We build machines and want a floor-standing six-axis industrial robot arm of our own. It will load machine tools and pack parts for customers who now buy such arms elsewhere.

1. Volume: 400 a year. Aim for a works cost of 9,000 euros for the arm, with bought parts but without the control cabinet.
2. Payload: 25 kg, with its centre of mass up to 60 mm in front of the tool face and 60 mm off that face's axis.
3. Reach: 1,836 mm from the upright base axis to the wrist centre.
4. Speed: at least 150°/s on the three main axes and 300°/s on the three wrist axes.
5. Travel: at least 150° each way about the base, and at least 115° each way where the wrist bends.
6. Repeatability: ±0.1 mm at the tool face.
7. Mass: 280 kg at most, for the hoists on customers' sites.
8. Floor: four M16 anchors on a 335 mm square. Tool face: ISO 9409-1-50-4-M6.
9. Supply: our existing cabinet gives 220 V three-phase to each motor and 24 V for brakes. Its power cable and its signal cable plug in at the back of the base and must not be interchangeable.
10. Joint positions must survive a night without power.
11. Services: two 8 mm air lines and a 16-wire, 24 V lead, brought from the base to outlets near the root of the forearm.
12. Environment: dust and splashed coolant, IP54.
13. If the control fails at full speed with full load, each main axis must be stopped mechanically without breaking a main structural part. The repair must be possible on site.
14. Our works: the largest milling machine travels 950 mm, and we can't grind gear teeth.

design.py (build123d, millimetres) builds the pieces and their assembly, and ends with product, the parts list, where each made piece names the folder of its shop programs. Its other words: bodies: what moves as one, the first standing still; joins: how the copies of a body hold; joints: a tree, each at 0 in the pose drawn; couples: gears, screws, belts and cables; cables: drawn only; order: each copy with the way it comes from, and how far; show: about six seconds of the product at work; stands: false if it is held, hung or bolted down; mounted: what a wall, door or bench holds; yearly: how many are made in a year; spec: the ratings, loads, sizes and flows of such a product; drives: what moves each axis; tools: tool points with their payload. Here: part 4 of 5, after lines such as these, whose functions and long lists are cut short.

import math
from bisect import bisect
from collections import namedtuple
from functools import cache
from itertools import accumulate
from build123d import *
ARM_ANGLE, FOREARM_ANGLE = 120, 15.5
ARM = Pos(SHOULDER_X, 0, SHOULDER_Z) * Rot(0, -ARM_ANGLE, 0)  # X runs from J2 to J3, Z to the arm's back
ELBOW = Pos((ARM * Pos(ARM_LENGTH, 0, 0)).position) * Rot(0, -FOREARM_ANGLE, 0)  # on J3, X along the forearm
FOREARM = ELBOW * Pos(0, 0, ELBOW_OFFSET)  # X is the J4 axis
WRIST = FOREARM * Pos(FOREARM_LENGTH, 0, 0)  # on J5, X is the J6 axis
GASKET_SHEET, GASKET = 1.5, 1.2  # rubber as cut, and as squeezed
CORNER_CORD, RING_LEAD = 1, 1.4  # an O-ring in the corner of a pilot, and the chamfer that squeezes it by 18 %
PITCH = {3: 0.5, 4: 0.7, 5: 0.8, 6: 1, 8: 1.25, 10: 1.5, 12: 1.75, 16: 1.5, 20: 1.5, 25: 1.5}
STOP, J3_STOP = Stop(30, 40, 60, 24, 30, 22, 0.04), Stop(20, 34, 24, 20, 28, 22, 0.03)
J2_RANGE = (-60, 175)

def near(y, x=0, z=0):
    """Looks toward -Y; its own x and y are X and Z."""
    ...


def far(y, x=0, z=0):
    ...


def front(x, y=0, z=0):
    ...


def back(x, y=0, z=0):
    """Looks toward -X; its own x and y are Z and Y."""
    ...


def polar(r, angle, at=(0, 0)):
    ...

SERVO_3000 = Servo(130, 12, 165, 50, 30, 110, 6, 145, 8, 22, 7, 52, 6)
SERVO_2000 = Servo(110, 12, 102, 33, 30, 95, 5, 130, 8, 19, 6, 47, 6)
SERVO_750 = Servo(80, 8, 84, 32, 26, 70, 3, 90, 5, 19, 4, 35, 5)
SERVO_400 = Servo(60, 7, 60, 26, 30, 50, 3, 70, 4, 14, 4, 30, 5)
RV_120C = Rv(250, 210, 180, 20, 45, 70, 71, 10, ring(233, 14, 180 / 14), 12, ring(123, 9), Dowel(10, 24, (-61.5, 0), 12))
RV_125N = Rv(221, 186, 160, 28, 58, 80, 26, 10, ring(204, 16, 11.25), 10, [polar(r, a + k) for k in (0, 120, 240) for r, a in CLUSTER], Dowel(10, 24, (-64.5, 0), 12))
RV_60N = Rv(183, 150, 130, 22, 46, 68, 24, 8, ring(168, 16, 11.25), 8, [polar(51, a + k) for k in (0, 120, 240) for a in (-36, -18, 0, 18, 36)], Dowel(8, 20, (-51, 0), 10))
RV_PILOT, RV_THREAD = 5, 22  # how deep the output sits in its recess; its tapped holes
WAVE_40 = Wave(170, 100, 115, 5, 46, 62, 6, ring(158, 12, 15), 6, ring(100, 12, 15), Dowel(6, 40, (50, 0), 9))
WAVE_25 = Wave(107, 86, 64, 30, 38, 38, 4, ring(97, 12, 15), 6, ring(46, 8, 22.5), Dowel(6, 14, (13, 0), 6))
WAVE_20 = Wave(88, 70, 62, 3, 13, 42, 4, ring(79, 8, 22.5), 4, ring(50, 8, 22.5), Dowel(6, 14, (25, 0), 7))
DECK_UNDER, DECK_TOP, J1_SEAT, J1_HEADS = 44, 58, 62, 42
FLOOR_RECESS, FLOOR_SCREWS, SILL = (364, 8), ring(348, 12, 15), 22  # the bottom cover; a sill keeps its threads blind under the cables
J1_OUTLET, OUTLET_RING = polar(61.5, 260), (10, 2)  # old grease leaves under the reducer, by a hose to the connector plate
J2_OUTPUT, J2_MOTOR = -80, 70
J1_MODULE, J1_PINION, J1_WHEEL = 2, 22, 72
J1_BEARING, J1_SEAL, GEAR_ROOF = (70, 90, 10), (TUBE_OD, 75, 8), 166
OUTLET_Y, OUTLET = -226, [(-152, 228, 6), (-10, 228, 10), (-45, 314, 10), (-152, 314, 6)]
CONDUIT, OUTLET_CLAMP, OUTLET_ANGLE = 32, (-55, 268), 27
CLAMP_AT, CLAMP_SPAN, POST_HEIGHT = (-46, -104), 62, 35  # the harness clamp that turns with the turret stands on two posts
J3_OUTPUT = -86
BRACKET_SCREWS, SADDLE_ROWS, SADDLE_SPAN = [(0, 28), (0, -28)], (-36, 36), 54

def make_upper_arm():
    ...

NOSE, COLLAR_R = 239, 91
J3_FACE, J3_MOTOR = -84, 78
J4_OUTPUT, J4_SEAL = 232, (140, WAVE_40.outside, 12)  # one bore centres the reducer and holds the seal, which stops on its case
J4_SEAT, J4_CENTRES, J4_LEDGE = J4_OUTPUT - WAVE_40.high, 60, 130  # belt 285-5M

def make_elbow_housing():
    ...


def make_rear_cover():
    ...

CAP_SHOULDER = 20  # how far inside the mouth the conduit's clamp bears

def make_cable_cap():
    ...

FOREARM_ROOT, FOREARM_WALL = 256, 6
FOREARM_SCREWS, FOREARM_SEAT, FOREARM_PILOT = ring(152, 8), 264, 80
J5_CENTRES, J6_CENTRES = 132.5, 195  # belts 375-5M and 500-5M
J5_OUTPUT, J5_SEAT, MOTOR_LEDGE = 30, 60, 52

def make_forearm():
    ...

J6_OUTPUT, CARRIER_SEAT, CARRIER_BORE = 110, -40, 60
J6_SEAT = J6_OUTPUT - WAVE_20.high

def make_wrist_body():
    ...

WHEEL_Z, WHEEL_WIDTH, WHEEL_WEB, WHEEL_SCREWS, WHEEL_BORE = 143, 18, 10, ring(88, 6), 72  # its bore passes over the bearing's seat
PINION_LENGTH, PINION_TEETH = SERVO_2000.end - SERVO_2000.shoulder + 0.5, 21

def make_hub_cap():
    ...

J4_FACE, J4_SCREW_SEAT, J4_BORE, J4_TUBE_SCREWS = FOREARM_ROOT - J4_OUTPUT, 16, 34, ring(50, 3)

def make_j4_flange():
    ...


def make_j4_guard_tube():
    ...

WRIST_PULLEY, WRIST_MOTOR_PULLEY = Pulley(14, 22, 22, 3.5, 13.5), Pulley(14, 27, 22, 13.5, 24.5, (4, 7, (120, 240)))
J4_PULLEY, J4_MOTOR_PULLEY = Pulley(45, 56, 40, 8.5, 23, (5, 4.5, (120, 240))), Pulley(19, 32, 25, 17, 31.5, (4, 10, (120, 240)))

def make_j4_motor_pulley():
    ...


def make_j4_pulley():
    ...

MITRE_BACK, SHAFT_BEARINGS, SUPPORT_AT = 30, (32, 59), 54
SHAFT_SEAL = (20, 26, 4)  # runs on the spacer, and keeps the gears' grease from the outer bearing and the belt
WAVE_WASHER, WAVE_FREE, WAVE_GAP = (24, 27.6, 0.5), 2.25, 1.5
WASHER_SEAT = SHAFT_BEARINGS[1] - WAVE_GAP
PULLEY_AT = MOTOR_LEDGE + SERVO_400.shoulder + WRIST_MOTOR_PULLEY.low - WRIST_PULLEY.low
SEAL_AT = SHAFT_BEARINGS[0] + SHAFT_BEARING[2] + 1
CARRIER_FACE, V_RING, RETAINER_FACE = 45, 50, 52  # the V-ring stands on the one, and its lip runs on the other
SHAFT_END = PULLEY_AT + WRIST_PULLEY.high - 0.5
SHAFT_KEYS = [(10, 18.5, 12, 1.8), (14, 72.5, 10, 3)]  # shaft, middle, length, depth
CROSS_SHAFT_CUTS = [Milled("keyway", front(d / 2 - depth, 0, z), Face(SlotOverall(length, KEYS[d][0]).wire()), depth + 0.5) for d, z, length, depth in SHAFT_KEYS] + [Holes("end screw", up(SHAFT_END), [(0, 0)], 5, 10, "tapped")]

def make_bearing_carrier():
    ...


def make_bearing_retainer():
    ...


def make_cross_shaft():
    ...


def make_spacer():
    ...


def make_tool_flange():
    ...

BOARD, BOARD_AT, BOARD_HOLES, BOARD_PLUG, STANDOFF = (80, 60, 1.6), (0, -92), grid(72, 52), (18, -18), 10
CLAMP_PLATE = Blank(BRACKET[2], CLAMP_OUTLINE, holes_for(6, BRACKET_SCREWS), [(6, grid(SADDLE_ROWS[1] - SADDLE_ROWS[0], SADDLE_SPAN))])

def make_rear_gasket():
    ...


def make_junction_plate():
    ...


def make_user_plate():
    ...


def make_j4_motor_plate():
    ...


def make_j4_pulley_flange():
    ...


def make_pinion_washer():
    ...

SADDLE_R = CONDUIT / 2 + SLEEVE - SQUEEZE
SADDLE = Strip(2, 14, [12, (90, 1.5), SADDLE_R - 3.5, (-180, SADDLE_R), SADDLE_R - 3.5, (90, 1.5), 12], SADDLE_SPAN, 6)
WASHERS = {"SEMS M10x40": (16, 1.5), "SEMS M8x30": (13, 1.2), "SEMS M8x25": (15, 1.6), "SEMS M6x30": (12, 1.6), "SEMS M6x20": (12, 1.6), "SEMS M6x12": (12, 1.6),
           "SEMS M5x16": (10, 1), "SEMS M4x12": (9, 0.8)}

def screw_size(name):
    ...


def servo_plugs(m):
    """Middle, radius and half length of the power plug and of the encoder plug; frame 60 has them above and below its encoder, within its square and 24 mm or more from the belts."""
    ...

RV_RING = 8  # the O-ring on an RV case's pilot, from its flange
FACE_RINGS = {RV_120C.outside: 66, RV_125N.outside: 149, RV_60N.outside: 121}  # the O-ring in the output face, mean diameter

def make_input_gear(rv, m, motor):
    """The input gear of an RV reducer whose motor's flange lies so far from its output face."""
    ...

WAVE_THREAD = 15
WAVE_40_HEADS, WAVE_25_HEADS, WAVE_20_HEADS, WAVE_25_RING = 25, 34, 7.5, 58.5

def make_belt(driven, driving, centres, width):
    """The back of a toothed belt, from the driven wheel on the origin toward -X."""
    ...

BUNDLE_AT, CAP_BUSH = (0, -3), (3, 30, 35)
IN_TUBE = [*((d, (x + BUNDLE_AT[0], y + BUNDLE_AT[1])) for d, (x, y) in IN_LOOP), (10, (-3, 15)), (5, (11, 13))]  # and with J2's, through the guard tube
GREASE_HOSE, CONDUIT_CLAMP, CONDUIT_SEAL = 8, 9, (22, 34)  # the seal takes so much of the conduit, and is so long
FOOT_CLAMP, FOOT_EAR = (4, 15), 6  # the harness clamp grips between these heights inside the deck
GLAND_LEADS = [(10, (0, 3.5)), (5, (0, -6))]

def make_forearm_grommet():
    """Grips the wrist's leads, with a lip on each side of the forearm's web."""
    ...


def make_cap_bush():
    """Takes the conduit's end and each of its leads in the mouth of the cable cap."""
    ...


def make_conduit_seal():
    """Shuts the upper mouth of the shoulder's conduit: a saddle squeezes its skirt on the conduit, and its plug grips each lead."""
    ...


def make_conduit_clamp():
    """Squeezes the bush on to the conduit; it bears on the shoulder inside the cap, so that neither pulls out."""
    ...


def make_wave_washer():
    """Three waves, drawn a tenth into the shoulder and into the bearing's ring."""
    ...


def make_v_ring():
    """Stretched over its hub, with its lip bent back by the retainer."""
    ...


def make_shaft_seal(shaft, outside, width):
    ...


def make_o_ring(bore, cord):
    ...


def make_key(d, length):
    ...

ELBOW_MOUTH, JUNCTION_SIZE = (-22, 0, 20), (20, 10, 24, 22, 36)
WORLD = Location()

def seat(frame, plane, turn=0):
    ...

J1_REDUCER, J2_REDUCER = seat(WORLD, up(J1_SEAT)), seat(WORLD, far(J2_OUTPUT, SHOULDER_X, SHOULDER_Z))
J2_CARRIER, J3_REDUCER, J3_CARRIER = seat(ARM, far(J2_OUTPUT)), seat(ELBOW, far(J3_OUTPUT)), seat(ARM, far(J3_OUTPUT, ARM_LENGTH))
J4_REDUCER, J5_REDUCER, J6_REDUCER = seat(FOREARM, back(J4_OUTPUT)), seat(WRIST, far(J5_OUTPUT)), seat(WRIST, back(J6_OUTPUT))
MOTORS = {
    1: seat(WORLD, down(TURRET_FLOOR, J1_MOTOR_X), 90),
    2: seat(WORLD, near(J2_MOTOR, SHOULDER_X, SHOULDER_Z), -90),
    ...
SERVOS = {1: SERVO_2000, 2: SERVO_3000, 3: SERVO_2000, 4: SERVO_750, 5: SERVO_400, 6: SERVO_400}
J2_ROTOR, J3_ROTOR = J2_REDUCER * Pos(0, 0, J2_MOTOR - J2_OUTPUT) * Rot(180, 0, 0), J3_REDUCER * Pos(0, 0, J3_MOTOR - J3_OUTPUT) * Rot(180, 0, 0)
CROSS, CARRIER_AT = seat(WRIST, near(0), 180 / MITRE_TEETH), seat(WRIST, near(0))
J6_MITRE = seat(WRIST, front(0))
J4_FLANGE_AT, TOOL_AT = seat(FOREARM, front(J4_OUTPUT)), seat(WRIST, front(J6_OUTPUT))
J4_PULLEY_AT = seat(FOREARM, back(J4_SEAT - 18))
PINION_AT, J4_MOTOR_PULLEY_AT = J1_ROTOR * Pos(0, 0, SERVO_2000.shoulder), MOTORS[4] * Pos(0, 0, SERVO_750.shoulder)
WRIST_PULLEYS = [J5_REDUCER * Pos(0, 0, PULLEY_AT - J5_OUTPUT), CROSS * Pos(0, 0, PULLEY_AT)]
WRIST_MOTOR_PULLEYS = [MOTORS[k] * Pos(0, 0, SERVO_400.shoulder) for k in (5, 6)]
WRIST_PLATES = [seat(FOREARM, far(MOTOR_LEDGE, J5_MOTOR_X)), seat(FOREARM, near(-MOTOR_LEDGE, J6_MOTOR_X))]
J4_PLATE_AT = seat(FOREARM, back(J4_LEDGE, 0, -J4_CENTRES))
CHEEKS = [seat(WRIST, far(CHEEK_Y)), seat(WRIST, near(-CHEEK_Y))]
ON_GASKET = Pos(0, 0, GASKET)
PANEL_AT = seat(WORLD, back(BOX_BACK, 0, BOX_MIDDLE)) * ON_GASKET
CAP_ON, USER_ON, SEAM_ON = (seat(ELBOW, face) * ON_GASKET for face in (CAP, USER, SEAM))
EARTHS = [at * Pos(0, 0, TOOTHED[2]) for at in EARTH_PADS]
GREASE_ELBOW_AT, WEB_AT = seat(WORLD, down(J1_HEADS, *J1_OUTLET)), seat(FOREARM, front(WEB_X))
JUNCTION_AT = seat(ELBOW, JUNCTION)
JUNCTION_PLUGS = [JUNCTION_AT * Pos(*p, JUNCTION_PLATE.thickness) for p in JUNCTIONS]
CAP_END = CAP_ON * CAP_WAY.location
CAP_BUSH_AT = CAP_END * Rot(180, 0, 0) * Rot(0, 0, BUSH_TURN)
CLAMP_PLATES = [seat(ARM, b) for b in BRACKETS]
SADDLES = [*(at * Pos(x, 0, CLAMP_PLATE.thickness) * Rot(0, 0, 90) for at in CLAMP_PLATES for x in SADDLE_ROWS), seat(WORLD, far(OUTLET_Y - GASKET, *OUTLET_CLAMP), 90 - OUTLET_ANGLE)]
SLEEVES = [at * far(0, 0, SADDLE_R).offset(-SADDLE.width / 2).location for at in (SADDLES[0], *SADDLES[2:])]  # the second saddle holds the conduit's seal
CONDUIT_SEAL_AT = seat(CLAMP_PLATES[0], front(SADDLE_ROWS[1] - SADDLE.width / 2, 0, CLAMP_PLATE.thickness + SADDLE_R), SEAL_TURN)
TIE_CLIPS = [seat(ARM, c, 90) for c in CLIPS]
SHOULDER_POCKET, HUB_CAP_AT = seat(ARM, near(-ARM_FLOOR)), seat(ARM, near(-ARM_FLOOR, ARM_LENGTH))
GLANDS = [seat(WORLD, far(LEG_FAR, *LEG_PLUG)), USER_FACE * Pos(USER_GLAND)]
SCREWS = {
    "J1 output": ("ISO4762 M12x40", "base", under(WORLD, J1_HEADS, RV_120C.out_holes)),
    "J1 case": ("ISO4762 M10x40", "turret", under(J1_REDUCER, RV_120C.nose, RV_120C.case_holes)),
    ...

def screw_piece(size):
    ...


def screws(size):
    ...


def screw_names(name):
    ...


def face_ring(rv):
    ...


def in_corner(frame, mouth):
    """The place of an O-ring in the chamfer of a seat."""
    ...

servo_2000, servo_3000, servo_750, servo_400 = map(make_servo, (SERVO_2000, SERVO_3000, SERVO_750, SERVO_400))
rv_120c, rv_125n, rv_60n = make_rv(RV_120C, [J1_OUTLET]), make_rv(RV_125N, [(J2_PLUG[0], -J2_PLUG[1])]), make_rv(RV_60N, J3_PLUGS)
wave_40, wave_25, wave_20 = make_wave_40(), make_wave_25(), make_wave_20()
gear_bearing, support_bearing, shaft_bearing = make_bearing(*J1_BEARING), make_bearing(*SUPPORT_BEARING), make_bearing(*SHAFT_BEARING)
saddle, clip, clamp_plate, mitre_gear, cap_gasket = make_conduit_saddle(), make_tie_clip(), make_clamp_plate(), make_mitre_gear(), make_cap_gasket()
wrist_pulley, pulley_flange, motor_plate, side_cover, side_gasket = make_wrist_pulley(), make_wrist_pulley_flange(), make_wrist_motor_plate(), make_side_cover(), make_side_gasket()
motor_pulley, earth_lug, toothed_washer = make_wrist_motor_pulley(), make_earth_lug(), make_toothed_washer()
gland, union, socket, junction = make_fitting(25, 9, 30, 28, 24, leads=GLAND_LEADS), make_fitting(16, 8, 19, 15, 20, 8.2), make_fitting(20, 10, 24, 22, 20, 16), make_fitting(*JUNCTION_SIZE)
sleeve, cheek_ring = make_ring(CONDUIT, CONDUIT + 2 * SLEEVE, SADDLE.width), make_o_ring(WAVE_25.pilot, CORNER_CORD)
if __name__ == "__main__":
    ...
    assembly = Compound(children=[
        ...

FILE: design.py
        PINION_AT * Pos(0, 0, PINION_LENGTH) * make_pinion_washer(),  # Pinion washer-1
        *[at * gland for at in GLANDS],  # Cable gland
        J2_REDUCER * rv_125n[0],  # J2 reducer case-1
        J2_CARRIER * rv_125n[1],  # J2 reducer carrier-1
        J2_REDUCER * make_input_gear(RV_125N, SERVO_3000, J2_MOTOR - J2_OUTPUT),  # J2 input gear-1
        J2_REDUCER * Pos(0, 0, RV_125N.seat + RV_RING) * make_o_ring(RV_125N.pilot - 4, 2.5),  # J2 case O-ring-1
        J2_REDUCER * Pos(0, 0, 0.78) * face_ring(RV_125N),  # J2 output O-ring-1
        MOTORS[2] * servo_3000[0],  # Stator 3 kW-1
        J2_ROTOR * servo_3000[1],  # Rotor 3 kW-1
        MOTORS[2] * servo_3000[2],  # Brake 3 kW-1
        MOTORS[2] * servo_3000[3],  # Encoder 3 kW-1
        MOTORS[2] * Pos(0, 0, 2.3) * make_o_ring(SERVO_3000.pilot - 2.4, 1.5),  # J2 motor O-ring-1
        ARM * make_upper_arm(),  # Upper arm-1
        *[at * clamp_plate for at in CLAMP_PLATES],  # Clamp plate
        *[at * saddle for at in SADDLES],  # Conduit saddle
        *[at * sleeve for at in SLEEVES],  # Conduit sleeve
        CONDUIT_SEAL_AT * make_conduit_seal(),  # Conduit seal-1
        *[at * clip for at in TIE_CLIPS],  # Tie clip
        HUB_CAP_AT * make_hub_cap(),  # Hub cap-1
        J3_REDUCER * rv_60n[0],  # J3 reducer case-1
        J3_CARRIER * rv_60n[1],  # J3 reducer carrier-1
        J3_REDUCER * make_input_gear(RV_60N, SERVO_2000, J3_MOTOR - J3_OUTPUT),  # J3 input gear-1
        J3_REDUCER * Pos(0, 0, RV_60N.seat + RV_RING) * make_o_ring(RV_60N.pilot - 4, 2.5),  # J3 case O-ring-1
        J3_REDUCER * Pos(0, 0, 0.78) * face_ring(RV_60N),  # J3 output O-ring-1
        ELBOW * make_elbow_housing(),  # Elbow housing-1
        SEAM_ON * Pos(0, 0, -GASKET) * make_rear_gasket(),  # Rear gasket-1
        SEAM_ON * make_rear_cover(),  # Rear cover-1
        *[at * Pos(0, 0, -GASKET) * cap_gasket for at in (CAP_ON, USER_ON)],  # Cap gasket
        CAP_ON * make_cable_cap(),  # Cable cap-1
        CAP_BUSH_AT * make_cap_bush(),  # Cap bush-1
        CAP_END * Pos(0, 0, -CAP_SHOULDER - CONDUIT_CLAMP) * make_conduit_clamp(),  # Conduit clamp-1
        JUNCTION_AT * make_junction_plate(),  # Junction plate-1
        JUNCTION_PLUGS[0] * junction,  # Power junction-1
        JUNCTION_PLUGS[1] * junction,  # Signal junction-1
        USER_ON * make_user_plate(),  # User plate-1
        MOTORS[4] * servo_750[0],  # Stator 750 W-1
        MOTORS[4] * servo_750[1],  # Rotor 750 W-1
        MOTORS[4] * servo_750[2],  # Brake 750 W-1
        MOTORS[4] * servo_750[3],  # Encoder 750 W-1
        J4_PLATE_AT * make_j4_motor_plate(),  # J4 motor plate-1
        J4_MOTOR_PULLEY_AT * make_j4_motor_pulley(),  # J4 motor pulley-1
        J4_MOTOR_PULLEY_AT * Pos(0, 0, J4_MOTOR_PULLEY.high) * make_j4_pulley_flange(),  # J4 pulley flange-1
        J4_PULLEY_AT * make_j4_pulley(),  # J4 pulley-1
        J4_PULLEY_AT * make_belt(J4_PULLEY, J4_MOTOR_PULLEY, J4_CENTRES, 12),  # J4 belt-1
        J4_REDUCER * wave_40[0],  # J4 reducer case-1
        J4_REDUCER * wave_40[1],  # J4 reducer output-1
        J4_REDUCER * wave_40[2],  # J4 wave generator-1
        seat(FOREARM, front(NOSE - J4_SEAL[2])) * make_shaft_seal(*J4_SEAL),  # J4 seal-1
        J4_FLANGE_AT * make_j4_flange(),  # J4 flange-1
        J4_FLANGE_AT * Pos(0, 0, J4_FACE + 5) * make_j4_guard_tube(),  # J4 guard tube-1
        FOREARM * make_forearm(),  # Forearm-1
        WEB_AT * make_forearm_grommet(),  # Forearm grommet-1
        in_corner(FOREARM, back(FOREARM_ROOT)) * make_o_ring(FOREARM_PILOT, CORNER_CORD),  # Forearm O-ring-1
        *[in_corner(WRIST, mouth) * cheek_ring for mouth in (far(J5_SEAT), near(-J5_SEAT))],  # Cheek O-ring
        *[MOTORS[k] * servo_400[0] for k in (5, 6)],  # Stator 400 W
        *[MOTORS[k] * servo_400[1] for k in (5, 6)],  # Rotor 400 W
        *[MOTORS[k] * servo_400[2] for k in (5, 6)],  # Brake 400 W
        *[MOTORS[k] * servo_400[3] for k in (5, 6)],  # Encoder 400 W
        *[at * motor_plate for at in WRIST_PLATES],  # Wrist motor plate
        *[at * motor_pulley for at in WRIST_MOTOR_PULLEYS],  # Wrist motor pulley
        *[at * wrist_pulley for at in WRIST_PULLEYS],  # Wrist pulley
        *[at * Pos(0, 0, WRIST_PULLEY.high) * pulley_flange for at in WRIST_PULLEYS],  # Wrist pulley flange
        seat(WRIST, far(PULLEY_AT)) * make_belt(WRIST_PULLEY, WRIST_MOTOR_PULLEY, J5_CENTRES, 9),  # J5 belt-1
        seat(WRIST, near(-PULLEY_AT)) * make_belt(WRIST_PULLEY, WRIST_MOTOR_PULLEY, J6_CENTRES, 9),  # J6 belt-1
        *[at * side_gasket for at in CHEEKS],  # Side gasket
        *[at * ON_GASKET * side_cover for at in CHEEKS],  # Side cover
        J5_REDUCER * wave_25[0],  # J5 reducer case-1
        J5_REDUCER * wave_25[1],  # J5 reducer output-1
        J5_REDUCER * wave_25[2],  # J5 wave generator-1
        J5_REDUCER * Pos(0, 0, 0.6) * make_o_ring(WAVE_25_RING - 1.5, 1.5),  # J5 output O-ring-1
        WRIST * make_wrist_body(),  # Wrist body-1
        in_corner(WRIST, near(CARRIER_SEAT)) * make_o_ring(CARRIER_BORE, CORNER_CORD),  # Carrier O-ring-1
        in_corner(WRIST, front(J6_SEAT)) * make_o_ring(WAVE_20.pilot, CORNER_CORD),  # J6 case O-ring-1
        CARRIER_AT * Pos(0, 0, CARRIER_FACE) * make_v_ring(),  # V-ring-1
        CARRIER_AT * make_bearing_carrier(),  # Bearing carrier-1
        CARRIER_AT * make_bearing_retainer(),  # Bearing retainer-1
        CARRIER_AT * Pos(0, 0, SUPPORT_AT) * support_bearing[0],  # Support bearing inner ring-1
        CARRIER_AT * Pos(0, 0, SUPPORT_AT) * support_bearing[1],  # Support bearing outer ring-1
        *[CROSS * Pos(0, 0, z) * shaft_bearing[0] for z in SHAFT_BEARINGS],  # Shaft bearing inner ring
        *[CROSS * Pos(0, 0, z) * shaft_bearing[1] for z in SHAFT_BEARINGS],  # Shaft bearing outer ring
        CARRIER_AT * Pos(0, 0, WASHER_SEAT) * make_wave_washer(),  # Wave washer-1
        CROSS * make_cross_shaft(),  # Cross shaft-1
        CROSS * make_spacer(),  # Spacer-1
        CARRIER_AT * Pos(0, 0, SEAL_AT) * make_shaft_seal(*SHAFT_SEAL),  # Cross shaft seal-1
        CROSS * CROSS_SHAFT_CUTS[0].plane.location * make_key(SHAFT_KEYS[0][0], SHAFT_KEYS[0][2]),  # Gear key-1
        CROSS * CROSS_SHAFT_CUTS[1].plane.location * make_key(SHAFT_KEYS[1][0], SHAFT_KEYS[1][2]),  # Pulley key-1
        *[at * mitre_gear for at in (J6_MITRE, CROSS)],  # Mitre gear
        J6_REDUCER * wave_20[0],  # J6 reducer case-1
        J6_REDUCER * wave_20[1],  # J6 reducer output-1
        J6_REDUCER * wave_20[2],  # J6 wave generator-1
        TOOL_AT * make_tool_flange(),  # Tool flange-1
        *screws("ISO4762 M3x6"),  # Screw M3x6
        *screws("ISO4762 M4x10"),  # Screw M4x10
        *screws("ISO4762 M4x12"),  # Screw M4x12
        *screws("ISO4762 M4x14"),  # Screw M4x14
        *screws("ISO4762 M4x16"),  # Screw M4x16
        *screws("ISO4762 M4x20"),  # Screw M4x20
        *screws("ISO4762 M4x35"),  # Screw M4x35
        *screws("ISO4762 M5x10"),  # Screw M5x10
        *screws("ISO4762 M5x14"),  # Screw M5x14
        *screws("ISO4762 M5x16"),  # Screw M5x16
        *screws("ISO4762 M6x8"),  # Screw M6x8
        *screws("ISO4762 M6x16"),  # Screw M6x16
        *screws("ISO4762 M6x20"),  # Screw M6x20
        *screws("ISO4762 M6x30"),  # Screw M6x30
        *screws("ISO4762 M6x35"),  # Screw M6x35
        *screws("ISO4762 M8x25"),  # Screw M8x25
        *screws("ISO4762 M8x40"),  # Screw M8x40
        *screws("ISO4762 M10x40"),  # Screw M10x40
        *screws("ISO4762 M10x45"),  # Screw M10x45
        *screws("ISO4762 M12x40"),  # Screw M12x40
        *screws("SEMS M4x12"),  # Washer screw M4x12
        *screws("SEMS M5x16"),  # Washer screw M5x16
        *screws("SEMS M6x12"),  # Washer screw M6x12
        *screws("SEMS M6x20"),  # Washer screw M6x20
        *screws("SEMS M6x30"),  # Washer screw M6x30
        *screws("SEMS M8x25"),  # Washer screw M8x25
        *screws("SEMS M8x30"),  # Washer screw M8x30
        *screws("SEMS M10x40"),  # Washer screw M10x40
        *screws("ISO4026 M4x6"),  # Set screw M4x6
        *screws("ISO4026 M5x5"),  # Set screw M5x5
        *screws("ISO4026 M10x10"),  # Set screw M10x10
        *screws("ISO7380 M5x10"),  # Button screw M5x10
    ])


# ---------------------------------------------------------------- The product
def spot(at, *point):
    return [round(v, 3) for v in (at * Pos(*point)).position]


def heading(at, *way):
    return [round(v, 6) for v in ((at * Pos(*way)).position - at.position).normalized()]


def copies(piece, *numbers):
    return [f"{piece}-{k}" for k in numbers or (1,)]


def each(*pieces):
    return [f"{piece}-1" for piece in pieces]


BLUE, DARK, ZINC, BARE = "#2b8ff7 paint", "#45464a paint", "zinc steel", "steel"
# The foundry delivers the A356 castings solution treated and aged (T6): the screws' seats and threads are sized for that temper.
IRON, CAST_AL, AL, SHEET, GEAR_STEEL = "ductile iron", "aluminium A356", "aluminium 6061-T6", "mild steel S235", "case-hardening steel 16MnCr5"
MADE = {
    "Base": (IRON, BLUE), "Turret": (IRON, BLUE), "Upper arm": (IRON, BLUE),
    "Elbow housing": (CAST_AL, BLUE), "Rear cover": (CAST_AL, BLUE), "Cable cap": (CAST_AL, BLUE), "Forearm": (CAST_AL, BLUE), "Wrist body": (CAST_AL, BLUE),
    "Turret cover": ("ABS", "#45464a plastic"), "Side cover": (AL, BLUE), "Hub cap": (AL, BLUE), "J4 flange": (AL, BLUE), "User plate": (SHEET, BLUE),
    "Connector plate": (SHEET, BLUE), "Outlet plate": (SHEET, DARK), "Clamp plate": (SHEET, DARK), "Conduit saddle": ("steel DC01", ZINC), "Tie clip": ("steel DC01", ZINC),
    "Bottom cover": (SHEET, ZINC), "Bottom gasket": ("rubber NBR", "black rubber"), "Connector gasket": ("rubber NBR", "black rubber"), "Cap gasket": ("rubber NBR", "black rubber"), "Side gasket": ("rubber NBR", "black rubber"),
    "Battery board": ("FR4", "green plastic"), "J1 guard tube": ("steel C45", "blackened steel"), "J4 guard tube": ("acetal (POM)", "white plastic"),
    "J1 wheel": (GEAR_STEEL, BARE), "J1 pinion": (GEAR_STEEL, BARE), "Pinion washer": (SHEET, ZINC),
    "J4 motor plate": (SHEET, ZINC), "Wrist motor plate": (SHEET, ZINC), "J4 pulley flange": ("steel DC01", ZINC), "Wrist pulley flange": ("steel DC01", ZINC),
    "J4 motor pulley": (AL, "aluminium"), "J4 pulley": (AL, "aluminium"), "Wrist pulley": (AL, "aluminium"),
    "Bearing carrier": ("steel C45", "blackened steel"), "Bearing retainer": (AL, "aluminium"), "Cross shaft": ("alloy steel 42CrMo4", BARE), "Spacer": ("steel C45", BARE),
    "Tool flange": ("alloy steel 42CrMo4", "blackened steel"),
    "Rear gasket": ("rubber NBR", "black rubber"), "Outlet gasket": ("rubber NBR", "black rubber"), "Rim seal": ("foam", "#45464a rubber"), "Hood seal": ("foam", "#45464a rubber"),
    "Battery cover": (SHEET, BLUE), "Battery gasket": ("rubber NBR", "black rubber"), "Junction plate": (SHEET, ZINC), "Wrist motor pulley": (AL, "aluminium"),
    "Stop pin": ("structural steel S355", BLUE), "J3 stop pin": ("structural steel S355", BLUE),
}


def tapped(d, points, start, end, male=False):
    return [{"male": male, "d": d, "pitch": PITCH[d], "from": [x, y, start], "to": [x, y, end]} for x, y in points]


def bought(name, grams, finish=BARE, material="steel", threads=None):
    return {"bought": name, "grams": grams, "finish": finish, "material": material, **({"threads": threads} if threads else {})}


def servo_pieces(size, m, torque, grams):
    name = f"AC servo motor {size} 220 V {torque} N m 3000 rpm (5000 at most), frame {m.frame}, with thermal protector, 24 V brake and 17-bit absolute encoder"
    return {f"Stator {size}": bought(name, round(0.58 * grams), "black paint"), f"Rotor {size}": bought(name, round(0.22 * grams), threads=tapped(m.tap, [(0, 0)], m.end, m.end - 4 * m.tap)),
            f"Brake {size}": bought(name, round(0.16 * grams), "black paint"), f"Encoder {size}": bought(name, round(0.04 * grams), "black plastic", "PA6")}


def reducer_pieces(name, r, depth, case, output, shaft, shaft_threads=None):
    return {case[0]: bought(name, case[1], "blackened steel"), output[0]: bought(name, output[1], threads=tapped(r.out_screw, r.out_holes, 0, depth)), shaft[0]: bought(name, shaft[1], threads=shaft_threads)}


def o_ring(bore, cord):
    return {"bought": f"ORING {bore:g}x{cord:g}"}


def rubber(name, grams):
    return bought(name, grams, "black rubber", "rubber NBR")


def screw_entry(size):
    if size not in WASHERS:
        return {"bought": size, "finish": ZINC}
    (_, d, length), (washer, lift) = screw_size(size), WASHERS[size]
    name = f"socket cap screw M{d}x{length} with a captive hardened washer, {washer} across and {lift} thick" + ", for earthing: no patch on its thread" * (size == SCREWS["earth"][0])
    return bought(name, round(0.006 * d * d * (length + 2 * d)), ZINC, threads=tapped(d, [(0, 0)], 0, lift - length, True))


def standoff_entry(d, height, grams, *look):
    return bought(f"hexagon standoff M{d}x{height}, male and female", grams, *look, threads=tapped(d, [(0, 0)], 0, -d - 2, True) + tapped(d, [(0, 0)], height, height - 2 * d - 1))


def fitting(name, grams, thread, length):
    return bought(name, grams, "nickel", "brass", tapped(thread, [(0, 0)], 0, -length, True))


PIECES = {
    **{name: {"folder": name.lower().replace(" ", "_"), "material": material, "finish": finish} for name, (material, finish) in MADE.items()},
    **servo_pieces("3 kW", SERVO_3000, 9.55, 14500), **servo_pieces("2 kW", SERVO_2000, 6.4, 7800), **servo_pieces("750 W", SERVO_750, 2.4, 3000), **servo_pieces("400 W", SERVO_400, 1.27, 1600),
    **reducer_pieces("hollow cycloidal reducer RV-120C, 36.75:1, 1176 N m, 3920 N m in tilt", RV_120C, RV_THREAD, ("J1 reducer case", 8500), ("J1 reducer carrier", 11000), ("J1 centre gear", 1000), tapped(6, WHEEL_SCREWS, WHEEL_Z - J1_SEAT, WHEEL_Z - J1_SEAT - 9)),
    **reducer_pieces("cycloidal reducer RV-125N, 145.6:1, 1225 N m", RV_125N, RV_THREAD, ("J2 reducer case", 5400), ("J2 reducer carrier", 8500), ("J2 input gear", 650)),
    **reducer_pieces("cycloidal reducer RV-60N, 121:1, 600 N m", RV_60N, RV_THREAD, ("J3 reducer case", 3600), ("J3 reducer carrier", 5300), ("J3 input gear", 600)),
    **reducer_pieces("hollow strain wave reducer size 40, 50:1, 137 N m, with crossed roller bearing for 849 N m in tilt", WAVE_40, WAVE_THREAD, ("J4 reducer case", 2900), ("J4 reducer output", 1600), ("J4 wave generator", 900)),
    **reducer_pieces("strain wave reducer size 25, 80:1, 82 N m, with crossed roller bearing", WAVE_25, WAVE_THREAD, ("J5 reducer case", 800), ("J5 reducer output", 470), ("J5 wave generator", 230), tapped(5, [(0, 0)], SHAFT_END - J5_OUTPUT, SHAFT_END - J5_OUTPUT - 14)),
    **reducer_pieces("strain wave reducer size 20, 50:1, 33 N m, with crossed roller bearing", WAVE_20, WAVE_THREAD, ("J6 reducer case", 480), ("J6 reducer output", 380), ("J6 wave generator", 160)),
    **{f"Gear bearing {r} ring": bought("sealed ball bearing 6814, 70x90x10", 67) for r in ("inner", "outer")},
    **{f"Support bearing {r} ring": bought("sealed ball bearing 6808, 40x52x7", 17) for r in ("inner", "outer")},
    **{f"Shaft bearing {r} ring": {"bought": "BEARING 6902"} for r in ("inner", "outer")},  # sealed on both sides
    **{f"J{k} case O-ring": o_ring(rv.pilot - 4, 2.5) for k, rv in ((1, RV_120C), (2, RV_125N), (3, RV_60N))},
    **{f"J{k} output O-ring": o_ring(FACE_RINGS[rv.outside] - 2, 2) for k, rv in ((1, RV_120C), (2, RV_125N), (3, RV_60N))},
    "Motor O-ring": o_ring(SERVO_2000.pilot - 2.4, 1.5), "J2 motor O-ring": o_ring(SERVO_3000.pilot - 2.4, 1.5),
    "Forearm O-ring": o_ring(FOREARM_PILOT, CORNER_CORD), "Cheek O-ring": o_ring(WAVE_25.pilot, CORNER_CORD), "Carrier O-ring": o_ring(CARRIER_BORE, CORNER_CORD),
    "J5 output O-ring": o_ring(WAVE_25_RING - 1.5, 1.5), "J6 case O-ring": o_ring(WAVE_20.pilot, CORNER_CORD), "V-ring": rubber("V-ring seal VA-50 NBR", 4),
    "Grease O-ring": o_ring(*OUTLET_RING), "Cross shaft seal": bought("radial shaft seal 20x26x4 FKM", 2, "black rubber", "rubber FKM"),
    **{f"Dowel {r.dowel.d}x{r.dowel.length}": {"bought": f"ISO2338 {r.dowel.d}x{r.dowel.length}"} for r in (RV_125N, RV_60N, WAVE_40, WAVE_25)},
    **{name: bought(f"polyurethane cap {s.cap} x {s.cap_length}, 90 Shore A, for a {s.tip} mm pin", 9, "#2b8ff7 rubber", "TPU") for name, s in (("Stop buffer", STOP), ("J3 stop buffer", J3_STOP))},
    "Harness clamp": bought("split strain-relief flange with a sealing rubber insert for 11 leads, for a 54 mm hole", 40, "black plastic", "PA6-GF30"),
    "Turret clamp": bought("split strain-relief frame with a rubber insert for 9 leads, 78 x 51 x 14", 45, "black plastic", "PA6-GF30"),
    "Conduit seal": bought("slit multi-hole end seal 37 x 34 NBR, for conduit 32 and 7 leads", 18, "#45464a rubber", "rubber NBR"),
    "Toothed washer": bought("serrated lock washer DIN 6798 A 6.4, stainless", 0.3, "stainless steel", "stainless steel 304"),
    "Wave washer": {**bought(f"wave spring washer for a 28 mm ball bearing, 3 waves, free height {WAVE_FREE}, 80 N at {WAVE_GAP}", 0.57, material="spring steel"), "flexible": True},
    "Edge bush": bought("edge bush for a 54 mm hole", 6, "white plastic", "PA6"), "Forearm grommet": rubber("slit multi-hole cable grommet NBR, for a 36 x 22 hole", 12),
    "Cap bush": bought("slit multi-hole cable grommet 37 x 32 NBR, for conduit 32 and 6 leads", 13, "#45464a rubber", "rubber NBR"),
    "Conduit clamp": bought("worm-drive hose clamp DIN 3017, 25 to 40 x 9", 18, "stainless steel", "stainless steel 304"),
    "Outlet grommet": rubber("slit square cable grommet NBR, for conduit 32", 9), "Conduit sleeve": rubber("slit clamp liner 32 x 37 x 14 NBR", 5),
    "Earth lug": bought("tinned earth ring terminal M6 for 2.5 mm2", 2, "nickel", "copper"),
    "J1 seal": rubber("radial shaft seal 60x75x8 NBR", 20), "J4 seal": rubber("radial shaft seal 140x170x12 NBR", 110),
    "J4 belt": rubber("toothed belt HTD 285-5M-12", 14), "J5 belt": rubber("toothed belt HTD 375-5M-9", 13), "J6 belt": rubber("toothed belt HTD 500-5M-9", 18),
    "Mitre gear": bought("hardened mitre gear, module 1.5, 20 teeth, bore 10 with keyway", 60, threads=[{"male": False, "d": 4, "pitch": PITCH[4], "from": [0, 12.5, 25], "to": [0, 5, 25]}]),
    "Gear key": bought("parallel key DIN 6885 A 3x3x12", 1), "Pulley key": bought("parallel key DIN 6885 A 5x5x10", 2),
    "Power inlet": bought("heavy-duty power inlet 16B, bulkhead housing with keyed modular plug insert: 12 poles 830 V 40 A, 12 poles 250 V 10 A and earth", 290, "#d5d7da paint", "aluminium"),
    "Connector": bought("heavy-duty signal inlet 10B, bulkhead housing with keyed 42-pole plug insert, 250 V 10 A", 190, "#d5d7da paint", "aluminium"),
    "Power inlet gasket": rubber("flange gasket for a bulkhead housing 16B, NBR", 3), "Inlet gasket": rubber("flange gasket for a bulkhead housing 10B, NBR", 2),
    "Air union": fitting("push-in bulkhead union 8 mm, M16x1.5", 30, 16, 8),
    "Grease union": fitting("push-in bulkhead union 8 mm with blanking plug, M16x1.5", 32, 16, 8), "Grease elbow": fitting("push-in elbow 8 mm, M10", 24, 10, 8),
    "Cable gland": fitting("split cable gland M25x1.5 for two cables with their plugs on, 8 to 10 and 4 to 6 mm", 55, 25, 9),
    "User socket": fitting("keyed round socket, 16 poles, M20x1.5, 60 V 2 A", 35, 20, 10),
    "Power junction": fitting("round socket M20x1.5 and its plug with cable clamp, key 1, 12 poles, 250 V 10 A", 70, *JUNCTION_SIZE[:2]),
    "Signal junction": fitting("round socket M20x1.5 and its plug with cable clamp, key 2, 17 poles, 60 V 2 A", 70, *JUNCTION_SIZE[:2]),
    "Standoff": standoff_entry(3, STANDOFF, 2, "brass", "brass"), "Clamp post": standoff_entry(6, POST_HEIGHT, 23, ZINC),
    **{screw_piece(size): screw_entry(size) for size, _, _ in SCREWS.values()},
}

MOTOR_COPY = {1: "2 kW-1", 2: "3 kW-1", 3: "2 kW-2", 4: "750 W-1", 5: "400 W-1", 6: "400 W-2"}
STATOR, ROTOR = ({k: f"{part} {name}" for k, name in MOTOR_COPY.items()} for part in ("Stator", "Rotor"))


def motor_case(k):
    return [f"{part} {MOTOR_COPY[k]}" for part in ("Stator", "Brake", "Encoder")]


def wrist_pulley_set(k):
    return [f"Wrist pulley-{k}", f"Wrist pulley flange-{k}"]


DOWEL = dict(enumerate([*copies("Dowel 10x24", 1, 2), *each("Dowel 8x20", "Dowel 6x40"), *copies("Dowel 6x14", 1, 2)], 1))
BODIES = {
    "base": [*each("Base", "Bottom gasket", "Bottom cover", "Harness clamp", "Earth lug", "Connector gasket", "Connector plate", "Battery board", "J1 guard tube", "J1 reducer carrier", "J1 output O-ring", "User socket"),
             *each("Power inlet", "Power inlet gasket", "Connector", "Inlet gasket", "Battery cover", "Battery gasket", "Grease elbow", "Grease O-ring", "Grease union"),
             *each("Edge bush", "Toothed washer"), *copies("Air union", 1, 2), *copies("Standoff", 1, 2, 3, 4), DOWEL[1]],

    "turret": [*each("Turret", "Turret cover", "Rim seal", "Hood seal", "Outlet plate", "Outlet gasket", "Outlet grommet", "J1 reducer case", "J1 case O-ring", "Gear bearing outer ring", "J1 seal", "Motor O-ring", "J2 reducer case", "J2 case O-ring", "J2 motor O-ring"),
               *motor_case(1), *motor_case(2), *each("Cable gland", "Turret clamp"), *copies("Clamp post", 1, 2), *each("Stop pin", "Stop buffer"), "Conduit saddle-5", "Conduit sleeve-4"],
    "upper arm": [*each("Upper arm", "Hub cap", "J2 reducer carrier", "J2 output O-ring", "J3 reducer carrier", "J3 output O-ring"), *copies("Clamp plate", 1, 2), *copies("Conduit saddle", 1, 2, 3, 4), *copies("Tie clip", 1, 2),
                  *copies("Conduit sleeve", 1, 2, 3), "Conduit seal-1", "Stop pin-2", "Stop buffer-2", "Toothed washer-2", "Earth lug-2", DOWEL[2], DOWEL[3]],
    "elbow": [*each("Elbow housing", "Rear gasket", "Rear cover", "Cable cap", "Cap bush", "User plate", "J3 reducer case", "J3 case O-ring", "J4 motor plate", "J4 belt", "J4 reducer case", "J4 seal"), *motor_case(3), *motor_case(4),
              *copies("Cap gasket", 1, 2), "Cable gland-2", *copies("Air union", 3, 4), "User socket-2", "Motor O-ring-2", *copies("J3 stop pin", 1, 2), *copies("J3 stop buffer", 1, 2), *each("Conduit clamp", "Junction plate", "Power junction", "Signal junction")],
    "forearm": [*each("Forearm", "J4 flange", "J4 guard tube", "J4 reducer output", "J5 reducer case", "J5 belt", "J6 belt", "Bearing retainer", "Support bearing outer ring"), *motor_case(5), *motor_case(6),
                *each("Forearm O-ring", "Forearm grommet"), DOWEL[4], *copies("Cheek O-ring", 1, 2), *copies("Wrist motor plate", 1, 2), *copies("Side gasket", 1, 2), *copies("Side cover", 1, 2)],
    "wrist": [*each("Wrist body", "J5 reducer output", "Bearing carrier", "Support bearing inner ring", "J6 reducer case", "J5 output O-ring", "Carrier O-ring", "J6 case O-ring", "V-ring", "Cross shaft seal", "Wave washer"), *copies("Shaft bearing outer ring", 1, 2), DOWEL[5]],
    "flange": [*each("Tool flange", "J6 reducer output"), DOWEL[6]],
    "J1 centre gear": each("J1 centre gear", "J1 wheel", "Gear bearing inner ring"),
    "J1 rotor": [ROTOR[1], *each("J1 pinion", "Pinion washer")],
    "J2 rotor": [ROTOR[2], "J2 input gear-1"],
    "J3 rotor": [ROTOR[3], "J3 input gear-1"],
    "J4 input": each("J4 wave generator", "J4 pulley"),
    "J4 rotor": [ROTOR[4], *each("J4 motor pulley", "J4 pulley flange")],
    "J5 input": ["J5 wave generator-1", *wrist_pulley_set(1)],
    "J5 rotor": [ROTOR[5], "Wrist motor pulley-1"],
    "J6 input": each("J6 wave generator", "Mitre gear"),
    "cross shaft": [*each("Cross shaft", "Spacer", "Gear key", "Pulley key"), "Mitre gear-2", *copies("Shaft bearing inner ring", 1, 2), *wrist_pulley_set(2)],
    "J6 rotor": [ROTOR[6], "Wrist motor pulley-2"],
}
BODIES = {name: parts + [screw for group, (_, carried_by, _) in SCREWS.items() if carried_by == name for screw in screw_names(group)] for name, parts in BODIES.items()}

ALONG, ACROSS, UPWARD = heading(FOREARM, 1, 0, 0), [0, -1, 0], [0, 0, 1]
BACKWARD, BEYOND, DOWNWARD, REARWARD = heading(FOREARM, -1, 0, 0), [0, 1, 0], [0, 0, -1], [-1, 0, 0]
J3_ANGLE = FOREARM_ANGLE - ARM_ANGLE + 90


def hinge(name, on, moves, at, axis, span=None):
    return {"name": name, "type": "hinge", "on": on, "moves": moves, "at": spot(at, 0, 0, 0), "axis": axis, **({"range": span} if span else {})}


JOINTS = [
    hinge("J1", "base", "turret", J1_REDUCER, UPWARD, [-170, 170]),
    hinge("J2", "turret", "upper arm", J2_REDUCER, ACROSS, [end - ARM_ANGLE for end in J2_RANGE]),
    hinge("J3", "upper arm", "elbow", J3_REDUCER, ACROSS, [-85 - J3_ANGLE, 145 - J3_ANGLE]),
    hinge("J4", "elbow", "forearm", J4_REDUCER, ALONG, [-190, 190]),
    hinge("J5", "forearm", "wrist", WRIST, ACROSS, [-130, 130]),
    hinge("J6", "wrist", "flange", J6_REDUCER, ALONG, [-360, 360]),
    *[hinge(name, on, name, at, axis) for name, on, at, axis in [
        ("J1 centre gear", "turret", Pos(0, 0, GEAR_ROOF), UPWARD), ("J1 rotor", "turret", MOTORS[1], UPWARD), ("J2 rotor", "turret", MOTORS[2], ACROSS), ("J3 rotor", "elbow", MOTORS[3], ACROSS),
        ("J4 input", "elbow", J4_PULLEY_AT, ALONG), ("J4 rotor", "elbow", MOTORS[4], ALONG), ("J5 input", "forearm", WRIST_PULLEYS[0], ACROSS), ("J5 rotor", "forearm", MOTORS[5], ACROSS),
        ("J6 input", "wrist", J6_REDUCER, ALONG), ("cross shaft", "wrist", WRIST_PULLEYS[1], ACROSS), ("J6 rotor", "forearm", MOTORS[6], ACROSS)]],
]
COUPLES = [
    {"follows": "J1 centre gear", "drive": "J1", "ratio": -36.75, "between": each("J1 centre gear", "J1 reducer carrier"), "unit": True},
    {"follows": "J1 rotor", "drive": "J1 centre gear", "ratio": -J1_WHEEL / J1_PINION, "between": each("J1 pinion", "J1 wheel")},
    {"follows": "J2 rotor", "drive": "J2", "ratio": 145.6, "between": each("J2 input gear", "J2 reducer carrier"), "unit": True},
    {"follows": "J3 rotor", "drive": "J3", "ratio": -121, "between": each("J3 input gear", "J3 reducer carrier"), "unit": True},
    {"follows": "J4 input", "drive": "J4", "ratio": 51, "between": each("J4 wave generator", "J4 reducer output"), "unit": True},  # the flexspline stands, so one more than the unit's 50
    {"follows": "J4 rotor", "drive": "J4 input", "between": each("J4 motor pulley", "J4 pulley"), "belt": "J4 belt-1"},
    {"follows": "J5 input", "drive": "J5", "ratio": -80, "between": each("J5 wave generator", "J5 reducer output"), "unit": True},
    {"follows": "J5 rotor", "drive": "J5 input", "between": each("Wrist motor pulley", "Wrist pulley"), "belt": "J5 belt-1"},
    {"follows": "J6 input", "drive": "J6", "ratio": -50, "between": each("J6 wave generator", "J6 reducer output"), "unit": True},
    {"follows": "cross shaft", "drive": "J6 input", "ratio": -1, "between": copies("Mitre gear", 2, 1)},
    {"follows": "J6 rotor", "drive": "cross shaft", "between": ["Wrist motor pulley-2", "Wrist pulley-2"], "belt": "J6 belt-1"},  # it turns with J5 too, 1 to 1, which the controller takes out
]
# Rated and peak torque: the lesser of motor x ratio x efficiency (RV 0.85, strain wave 0.75) and the reducer's own rating.
# J4's bearing is allowed 849 N m of tilt. Standing level with 25 kg it carries 250; with J2 and J3 starting together it carries 740, and 830 with the load as far out as J5's 52 N m allow.
# Its static limit, which counts when the brakes drop, is 5,400.
DRIVES = [{"joint": f"J{k}", "by": [STATOR[k], ROTOR[k]], "rated": rated, "peak": peak, "speed": speed, "brake": True, **({"with": "J5"} if k == 6 else {})}
          for k, rated, peak, speed in [(1, 650, 1950, 170), (2, 1180, 3000, 170), (3, 600, 1500, 200), (4, 137, 402, 363), (5, 76, 178, 350), (6, 33, 73, 540)]]
JOINS = [[a, b, "press"] for a, b in [
    each("Gear bearing inner ring", "J1 centre gear"), each("Support bearing inner ring", "Bearing carrier"), *[(ring, "Cross shaft-1") for ring in copies("Shaft bearing inner ring", 1, 2)],
    each("Edge bush", "J1 guard tube"), each("Cap bush", "Cable cap"), each("Forearm grommet", "Forearm"),
    each("Stop pin", "Turret"), ("Stop pin-2", "Upper arm-1"), *[(pin, "Elbow housing-1") for pin in copies("J3 stop pin", 1, 2)],
    *[(f"{stop} buffer-{k}", f"{stop} pin-{k}") for stop in ("Stop", "J3 stop") for k in (1, 2)],
    each("J1 seal", "Turret"), each("J4 seal", "Elbow housing"), each("Cross shaft seal", "Bearing carrier"), each("V-ring", "Bearing carrier"),
    *zip(DOWEL.values(), each("J1 reducer carrier", "J2 reducer carrier", "J3 reducer carrier", "J4 flange", "Wrist body", "Tool flange"))]]
JOINS += [[*each("Conduit clamp", "Cap bush"), "clamp"], ["Conduit seal-1", "Conduit saddle-2", "clamp"]]
JOINS += [[seal, "Turret-1", "glue"] for seal in each("Rim seal", "Hood seal")]  # self-adhesive closed-cell foam


# ---------------------------------------------------------------- Order of assembly
def put(parts, way=None, travel=300):
    return {"put": [parts] if isinstance(parts, str) else parts, **({"from": way, "travel": travel} if way else {})}


def drive_in(name, travel=150):
    return put(screw_names(name), heading(SCREWS[name][2][0], 0, 0, 1), travel)


def drive_each(name, travel=30):
    return [put(screw, heading(at, 0, 0, 1), travel) for screw, at in zip(screw_names(name), SCREWS[name][2])]


def built(name, steps, way, travel=400):
    return [{"group": name, "steps": steps}, put(f"@{name}", way, travel)]


def slid(parts, frame, *moves):
    return {"put": parts, "path": [[round(v, 3) for v in (frame * Pos(*m)).position - frame.position] for m in moves]}


def stretched(part):
    return {"put": [part], "in_place": "opened"}


def motor_unit(k):
    return put([*motor_case(k), ROTOR[k]])


def wrist_drive(k, name, way):
    """Motor, both pulleys, the belt, and the flange that keeps it on; the plate's screws hold the tension."""
    motor = [motor_unit(k), put(f"Wrist motor plate-{k - 4}", way, 50), drive_in(f"J{k} motor"), put(f"Wrist motor pulley-{k - 4}", way, 40), *drive_each(f"J{k} motor hub")]
    return [*built(f"J{k} motor", motor, way, 200), put(f"Wrist pulley-{k - 4}", way, 40), put(f"J{k} belt-1", way, 40), put(f"Wrist pulley flange-{k - 4}", way, 40),
            drive_in(f"{name} pulley"), drive_in(f"J{k} motor plate")]


def rv_joint(k):
    """Reducer from the near side, motor from the far side, and the screw that holds the input gear on the motor."""
    reducer = [put(each(f"J{k} reducer case", f"J{k} reducer carrier", f"J{k} input gear")), stretched(f"J{k} case O-ring-1"), put(f"J{k} output O-ring-1", ACROSS, 20), put(DOWEL[k], ACROSS, 30)]
    motor = [motor_unit(k), stretched("J2 motor O-ring-1" if k == 2 else "Motor O-ring-2")]
    return [*built(f"J{k} reducer", reducer, ACROSS), drive_in(f"J{k} case"), *built(f"J{k} motor", motor, BEYOND), drive_in(f"J{k} motor", 250), drive_in(f"J{k} input")]


ORDER = [
    put("Base-1"), put("J1 guard tube-1", UPWARD), put("Grease O-ring-1", UPWARD),
    *built("turret", [
        put("Turret-1"),
        *built("J1 reducer", [put(each("J1 reducer case", "J1 reducer carrier", "J1 centre gear")), stretched("J1 case O-ring-1"), put("J1 output O-ring-1", DOWNWARD, 20), put(DOWEL[1], DOWNWARD, 30), put("J1 wheel-1", UPWARD, 60), drive_in("J1 wheel"),
                              put(each("Gear bearing inner ring", "Gear bearing outer ring"), UPWARD, 30)], DOWNWARD),
        drive_in("J1 case"), put("J1 seal-1", UPWARD), drive_in("J1 grease", 300), drive_in("floor plugs", 300), put("Stop pin-1", DOWNWARD, 80), put("Stop buffer-1", DOWNWARD, 40),
        *built("J1 motor", [motor_unit(1), stretched("Motor O-ring-1"), put("J1 pinion-1", DOWNWARD, 60), put("Pinion washer-1", DOWNWARD, 20), drive_in("J1 pinion")], UPWARD, 500), drive_in("J1 motor", 300),
    ], UPWARD),
    # So far all is built upside down, and the base is lowered on to the turret. The harness is laid in and clamped at a mark, with its service loops in the box; the foot is closed, and the two are turned over for good.
    drive_in("J1 output"), put("Harness clamp-1", DOWNWARD, 80), drive_in("harness clamp"), put("Grease elbow-1", DOWNWARD, 80), put("Bottom gasket-1", DOWNWARD, 30), put("Bottom cover-1", DOWNWARD, 30), drive_in("bottom cover"),
    *(put(part, heading(EARTHS[0], 0, 0, 1), 80) for part in each("Toothed washer", "Earth lug")), drive_in("earth"),
    put("Edge bush-1", UPWARD), put(copies("Clamp post", 1, 2), UPWARD), put("Turret clamp-1", UPWARD), drive_in("turret clamp"),
    drive_in("leg plug"), *rv_joint(2), drive_in("J2 outlet"), put("Cable gland-1", BEYOND, 60),
    put("Rim seal-1", [-1, 0, 4], 120), put("Hood seal-1", [-1, 0, 1], 20),
    *built("upper arm", [put("Upper arm-1"), put("Stop pin-2", BEYOND, 80), put("Stop buffer-2", BEYOND, 40)], ACROSS), drive_in("J2 output"), drive_in("J2 grease"),
    put("Toothed washer-2", ACROSS, 120), put("Earth lug-2", ACROSS, 120), drive_in("arm earth"),
    *built("elbow", [
        put("Elbow housing-1"), put(copies("J3 stop pin", 1, 2), ACROSS, 60), put(copies("J3 stop buffer", 1, 2), ACROSS, 40), *rv_joint(3),
        *built("J4 reducer", [put(each("J4 reducer case", "J4 reducer output", "J4 wave generator")), put("J4 pulley-1", BACKWARD, 50), *drive_each("J4 pulley")], ALONG), drive_in("J4 case"),
        {"group": "J4 motor", "steps": [motor_unit(4), put("J4 motor plate-1", ALONG, 60), drive_in("J4 motor"), put("J4 motor pulley-1", ALONG, 40), put("J4 pulley flange-1", ALONG, 20), drive_in("J4 motor pulley"), *drive_each("J4 motor hub")]},
        # The belt is laid on slack, and tightened by sliding the motor's plate in its slots
        slid(["@J4 motor"], ELBOW, (-40, 0, 0), (0, 0, 35), (-300, 0, 0)), {"put": ["J4 belt-1"], "in_place": "wound"}, drive_in("J4 motor plate", 300),
        *built("junction", [put("Junction plate-1"), put(each("Power junction", "Signal junction"), BACKWARD, 40)], BACKWARD, 200), drive_in("junction plate"),
        put("J4 seal-1", ALONG, 40), *built("J4 flange", [put("J4 flange-1"), put(DOWEL[4], ALONG, 50)], ALONG, 60), drive_in("J4 output"), put("J4 guard tube-1", ALONG, 200), drive_in("J4 guard tube"), put("Forearm O-ring-1", ALONG, 20),
    ], BEYOND),
    drive_in("J3 output"), drive_in("J3 grease"), put("Hub cap-1", ACROSS, 120), drive_in("hub cap"),
    *built("forearm", [
        # The wrist's own harness is laid in first; each motor's leads are plugged in through the open cheek as soon as it sits.
        put("Forearm-1"), slid(["Forearm grommet-1"], FOREARM, (70, 0, 0), (0, 120, 0)), *built("wrist", [put("Wrist body-1"), put(DOWEL[5], BEYOND, 40), *drive_each("wrist grease")], ALONG, 200),
        *built("J5 reducer", [put(each("J5 reducer case", "J5 reducer output", "J5 wave generator")), put("Cheek O-ring-1", ACROSS, 40), put("J5 output O-ring-1", ACROSS, 20)], BEYOND, 100), drive_in("J5 case"), drive_in("J5 output"),
        *built("J6 reducer", [put(each("J6 reducer case", "J6 reducer output", "J6 wave generator")), put("J6 case O-ring-1", BACKWARD, 100), put("Mitre gear-1", BACKWARD, 40), drive_in("J6 mitre", 30)], ALONG, 150), drive_in("J6 case"),
        *built("tool flange", [put("Tool flange-1"), put(DOWEL[6], BACKWARD, 20)], ALONG, 40), drive_in("tool flange"),
        *built("cross shaft", [
            put("Bearing carrier-1"), put("Cross shaft seal-1", BEYOND, 30), put(copies("Shaft bearing inner ring") + copies("Shaft bearing outer ring"), BEYOND, 30), put("Spacer-1", ACROSS, 50), put("Wave washer-1", ACROSS, 30),
            put(copies("Shaft bearing inner ring", 2) + copies("Shaft bearing outer ring", 2), ACROSS, 30),
            put("Cross shaft-1", BEYOND, 80), put(each("Gear key", "Pulley key"), heading(CROSS, 1, 0, 0), 60), put("Mitre gear-2", BEYOND, 40), drive_in("cross mitre", 50),
            put("Carrier O-ring-1", BEYOND, 40), put("V-ring-1", ACROSS, 40), put(each("Support bearing inner ring", "Support bearing outer ring"), ACROSS, 40)], ACROSS, 120), drive_in("carrier"),
        *built("retainer", [put("Bearing retainer-1"), put("Cheek O-ring-2", BEYOND, 20)], ACROSS, 50), drive_in("retainer"),
        *wrist_drive(5, "J5 input", BEYOND), *wrist_drive(6, "cross shaft", ACROSS),
    ], ALONG), *(slid([name], FOREARM, (60, 0, 0), (0, -2 * y, 2 * z)) for name, (z, y) in zip(screw_names("forearm"), FOREARM_SCREWS)),
    # The harness is led on up the arm now, and meets the wrist's at the junction; each clamp and cover closes on it.
    put("Outlet grommet-1", ACROSS, 60), put("Outlet gasket-1", ACROSS, 30),
    *built("outlet", [put("Outlet plate-1"), put("Conduit sleeve-4", BEYOND, 50), put("Conduit saddle-5", BEYOND, 50), drive_in("outlet saddle")], ACROSS, 100), drive_in("outlet"),
    *[step for k, way, liners in ((1, -1, each("Conduit sleeve", "Conduit seal")), (2, 1, copies("Conduit sleeve", 2, 3))) for step in (
        {"group": f"clamp {k}", "steps": [put(f"Clamp plate-{k}"), put(liners, ACROSS, 50), put(copies("Conduit saddle", 2 * k - 1, 2 * k), ACROSS, 50), put(screw_names("saddles")[4 * k - 4:4 * k], ACROSS, 50)]},
        slid([f"@clamp {k}"], CLAMP_PLATES[k - 1], (0, 0, 3), (way * 45, 0, 0), (0, 0, 120)))],
    drive_in("clamp plates"), put(copies("Tie clip", 1, 2), ACROSS, 30), drive_in("clips"),
    slid(["Turret cover-1"], WORLD, (0, 0, 20), (-400, 0, 0)), drive_in("turret cover", 100),
    *[step for k, side, way in ((1, "far", BEYOND), (2, "near", ACROSS)) for step in (put(f"Side gasket-{k}", way, 50), put(f"Side cover-{k}", way, 50), drive_in(f"{side} cover"))],
    # Cap, bush and clamp are threaded on the harness before its upper ends get their contacts. These are plugged in through the elbow's open back, which is shut last.
    put("Cap gasket-1", ACROSS, 50), *built("cap", [put("Cable cap-1"), slid(["Conduit clamp-1"], CAP_END, (0, 0, -4), (0, 14, -14), (-60, 0, -10)), put("Cap bush-1", heading(CAP_END, 0, 0, 1), 50)], ACROSS, 80), drive_in("cable cap"),
    put("Cap gasket-2", BEYOND, 50), put("User plate-1", BEYOND, 50), drive_in("user plate"), put(["Cable gland-2", *copies("Air union", 3, 4), "User socket-2"], BEYOND, 60),
    *(put(part, heading(SEAM_ON, 0, 0, 1), 80) for part in each("Rear gasket", "Rear cover")), drive_in("rear cover"),
    # The connector plate is wired 150 behind the box, on the harness's service loops.
    put("Connector gasket-1", REARWARD, 50),
    *built("connector plate", [put("Connector plate-1"), put(each("Power inlet gasket", "Inlet gasket"), REARWARD, 20),
                               put([*each("Power inlet", "Connector", "User socket", "Grease union"), *copies("Air union", 1, 2)], REARWARD, 60), drive_in("connectors")], REARWARD, 150), drive_in("connector plate"),
    put("Battery gasket-1", REARWARD, 30),
    *built("battery", [put("Battery cover-1"), put(copies("Standoff", 1, 2, 3, 4), [1, 0, 0], 40), put("Battery board-1", [1, 0, 0], 40), drive_in("board")], REARWARD, 60), drive_in("battery cover"),
]

# ---------------------------------------------------------------- Cables
# Supply, all from the cabinet, which is left out with its drives and its two-channel stop relay; a stop cuts the drives and the brake rail.
#   Motor rails, 220 V three-phase from the drives, at Power inlet-1. On its 40 A poles: J1 and J3 11 A (33 A peak), one a phase; J2 16 A (48 A), two a phase.
#     On its 10 A poles: J4 4 A (12 A), two a phase; J5 and J6 2.5 A (7.5 A), one a phase.
#     The power leads are ETFE cores in a thin sheath, made for 360 degrees of twist a metre: 2.5 mm2 to J2, 1.5 mm2 to J1 and J3, 0.75 mm2 to the others.
#     J4 to J6 share one screened trunk of 16 cores (nine phases, three brake pairs and earth) as far as Power junction-1; J4's lead branches off in its back.
#   Brake rail, 24 V 4 A, on 8 poles of Connector-1: each brake has its own output and a pair in its motor's power lead.
#   Encoder rail, 5 V 1 A, and six RS-485 pairs, on 24 poles of Connector-1, and the motors' thermal protectors on 7; each encoder lead also carries 3.6 V from the battery board.
#     J3 to J6 share one screened trunk as far as Signal junction-1; the leads of J3 and J4 branch off in its back.
#   Earth, from the frame contact of Power inlet-1: a lead to the base's own screw, one to the upper arm's, and a core in each motor's power lead, which earths the link that carries that motor.
#     The wrist body holds nothing electric.
#   J5 and J6 have a harness of their own, which is plugged to the junctions behind the elbow's rear cover.
#   User services, 24 V 2 A on 16 poles and two 8 mm air lines, from the base to the plate on the elbow.
def via(body, frame, point, way):
    return [body, spot(frame, *point), heading(frame, *way)]


def cable(d, finish, *through):
    return {"d": d, "finish": finish, "through": list(through)}


def alongside(stops, offset):
    """The same way, moved aside by an offset that turns with it."""
    moved, offset, last = [], Vector(offset), Vector(stops[0][2])
    for body_name, point, way in stops:
        if last.cross(Vector(way)).length > 1e-4:
            offset = offset.rotate(Axis((0, 0, 0), last.cross(Vector(way))), last.get_angle(Vector(way)))
        moved.append([body_name, [round(v, 3) for v in Vector(point) + offset], way])
        last = Vector(way)
    return moved


def at_plug(body, k, plug, side):
    """The end of a lead in motor k's power plug (0) or encoder plug (1)."""
    middle, _, half = servo_plugs(SERVOS[k])[plug]
    return via(body, MOTORS[k], (middle[0], side * half, middle[2]), (0, -side, 0))


def through_gland(body, at, lead):
    return [via(body, at, (*GLAND_LEADS[lead][1], z), (0, 0, 1)) for z in (-14, 25)]


def in_turret(point, way):
    return via("turret", WORLD, point, way)


def in_elbow(point, way):
    return via("elbow", ELBOW, point, way)


def in_forearm(point, way):
    return via("forearm", FOREARM, point, way)


def loose(first, frame, points, last):
    """A free run from one stop to another; it passes each point midway between the two chords."""
    chain = [Vector(first[1]), *(Vector(spot(frame, *p)) for p in points), Vector(last[1])]
    ways = [((b - a).normalized() + (c - b).normalized()).normalized() for a, b, c in zip(chain, chain[1:], chain[2:])]
    return [first, *([first[0], list(p), [round(v, 6) for v in way]] for p, way in zip(chain[1:], ways)), last]


def at_pole(pole):
    return via("base", PANEL_AT, pole, (0, 0, -1))


def to_foot(k):
    """From its pole in a service loop across the box, then under the deck, and up through the harness clamp. It lets the connector plate come 150 back."""
    (d, hole), (pole, points, side) = IN_TUBE[k], SERVICE_LOOPS[k]
    low, r = FLOOR_RECESS[1] + d / 2, max(3 * d + 1, 25)
    bend = via("base", WORLD, (*polar(r, side, hole), low), (*polar(-1, side), 0))
    return [*loose(at_pole(pole), WORLD, points, bend), *(via("base", WORLD, (*hole, z), (0, 0, 1)) for z in (low + r, J1_HEADS + FOOT_CLAMP[1]))]


POWER, SIGNAL, AIR, EARTH = "orange rubber", "green rubber", "blue plastic", "#b9cf2e rubber"
OUTLET_WAY = (math.cos(math.radians(OUTLET_ANGLE)), 0, math.sin(math.radians(OUTLET_ANGLE)))
OUTLET_START = (polar(-12, OUTLET_ANGLE, OUTLET_CLAMP)[0], OUTLET_Y - GASKET + SADDLE_R, polar(-12, OUTLET_ANGLE, OUTLET_CLAMP)[1])
# Two conduits of soft polyurethane hose on a spiral, 32 x 27 with a smooth bore, which bends to a radius of 50. At J3's upper end the elbow's takes 53, and no lead in it less than five of its own diameters.
# Each is sealed at its upper end; at its lower end the leads slide freely as it flexes, the shoulder's into their bend in the turret, the elbow's into the arm.
SHOULDER_CONDUIT = [
    in_turret(OUTLET_START, OUTLET_WAY), in_turret((polar(40, OUTLET_ANGLE, OUTLET_CLAMP)[0], OUTLET_START[1], polar(40, OUTLET_ANGLE, OUTLET_CLAMP)[1]), OUTLET_WAY),
    in_turret((66, -208, 314), (1, 0.05, 0.2)), via("upper arm", ARM, (-10, -163, 14), (1, 0.08, -0.22)),
    *[via("upper arm", CLAMP_PLATES[0], (x, 0, CLAMP_PLATE.thickness + SADDLE_R), (1, 0, 0)) for x in (-46, SADDLE_ROWS[1] - SADDLE.width / 2 + CONDUIT_SEAL[0])],
]
ELBOW_CONDUIT = [
    *[via("upper arm", CLAMP_PLATES[1], (x, 0, CLAMP_PLATE.thickness + SADDLE_R), (1, 0, 0)) for x in (-86, 46)],
    via("upper arm", ARM, (800, -160, 2), (1, 0, -0.28)), via("upper arm", ARM, (862, -152, -30), (1, 0.35, -0.9)), via("elbow", CAP_END, (0, 0, 6), (0, 0, -1)), via("elbow", CAP_END, (0, 0, -CAP_BUSH[1]), (0, 0, -1)),
]
# J1's twist: from the harness clamp the bundle rises on the axis, and hangs in a free loop under the cover, with bends of five diameters or more, before the turret's clamp takes it.
# The loop gives the outer leads their slack. Each lead is free for 580 mm or more, which at 170 degrees is under 300 a metre of its 360.
LOOP_Z, LOOP_R, LOOP_SIDE = 298, 64, -25
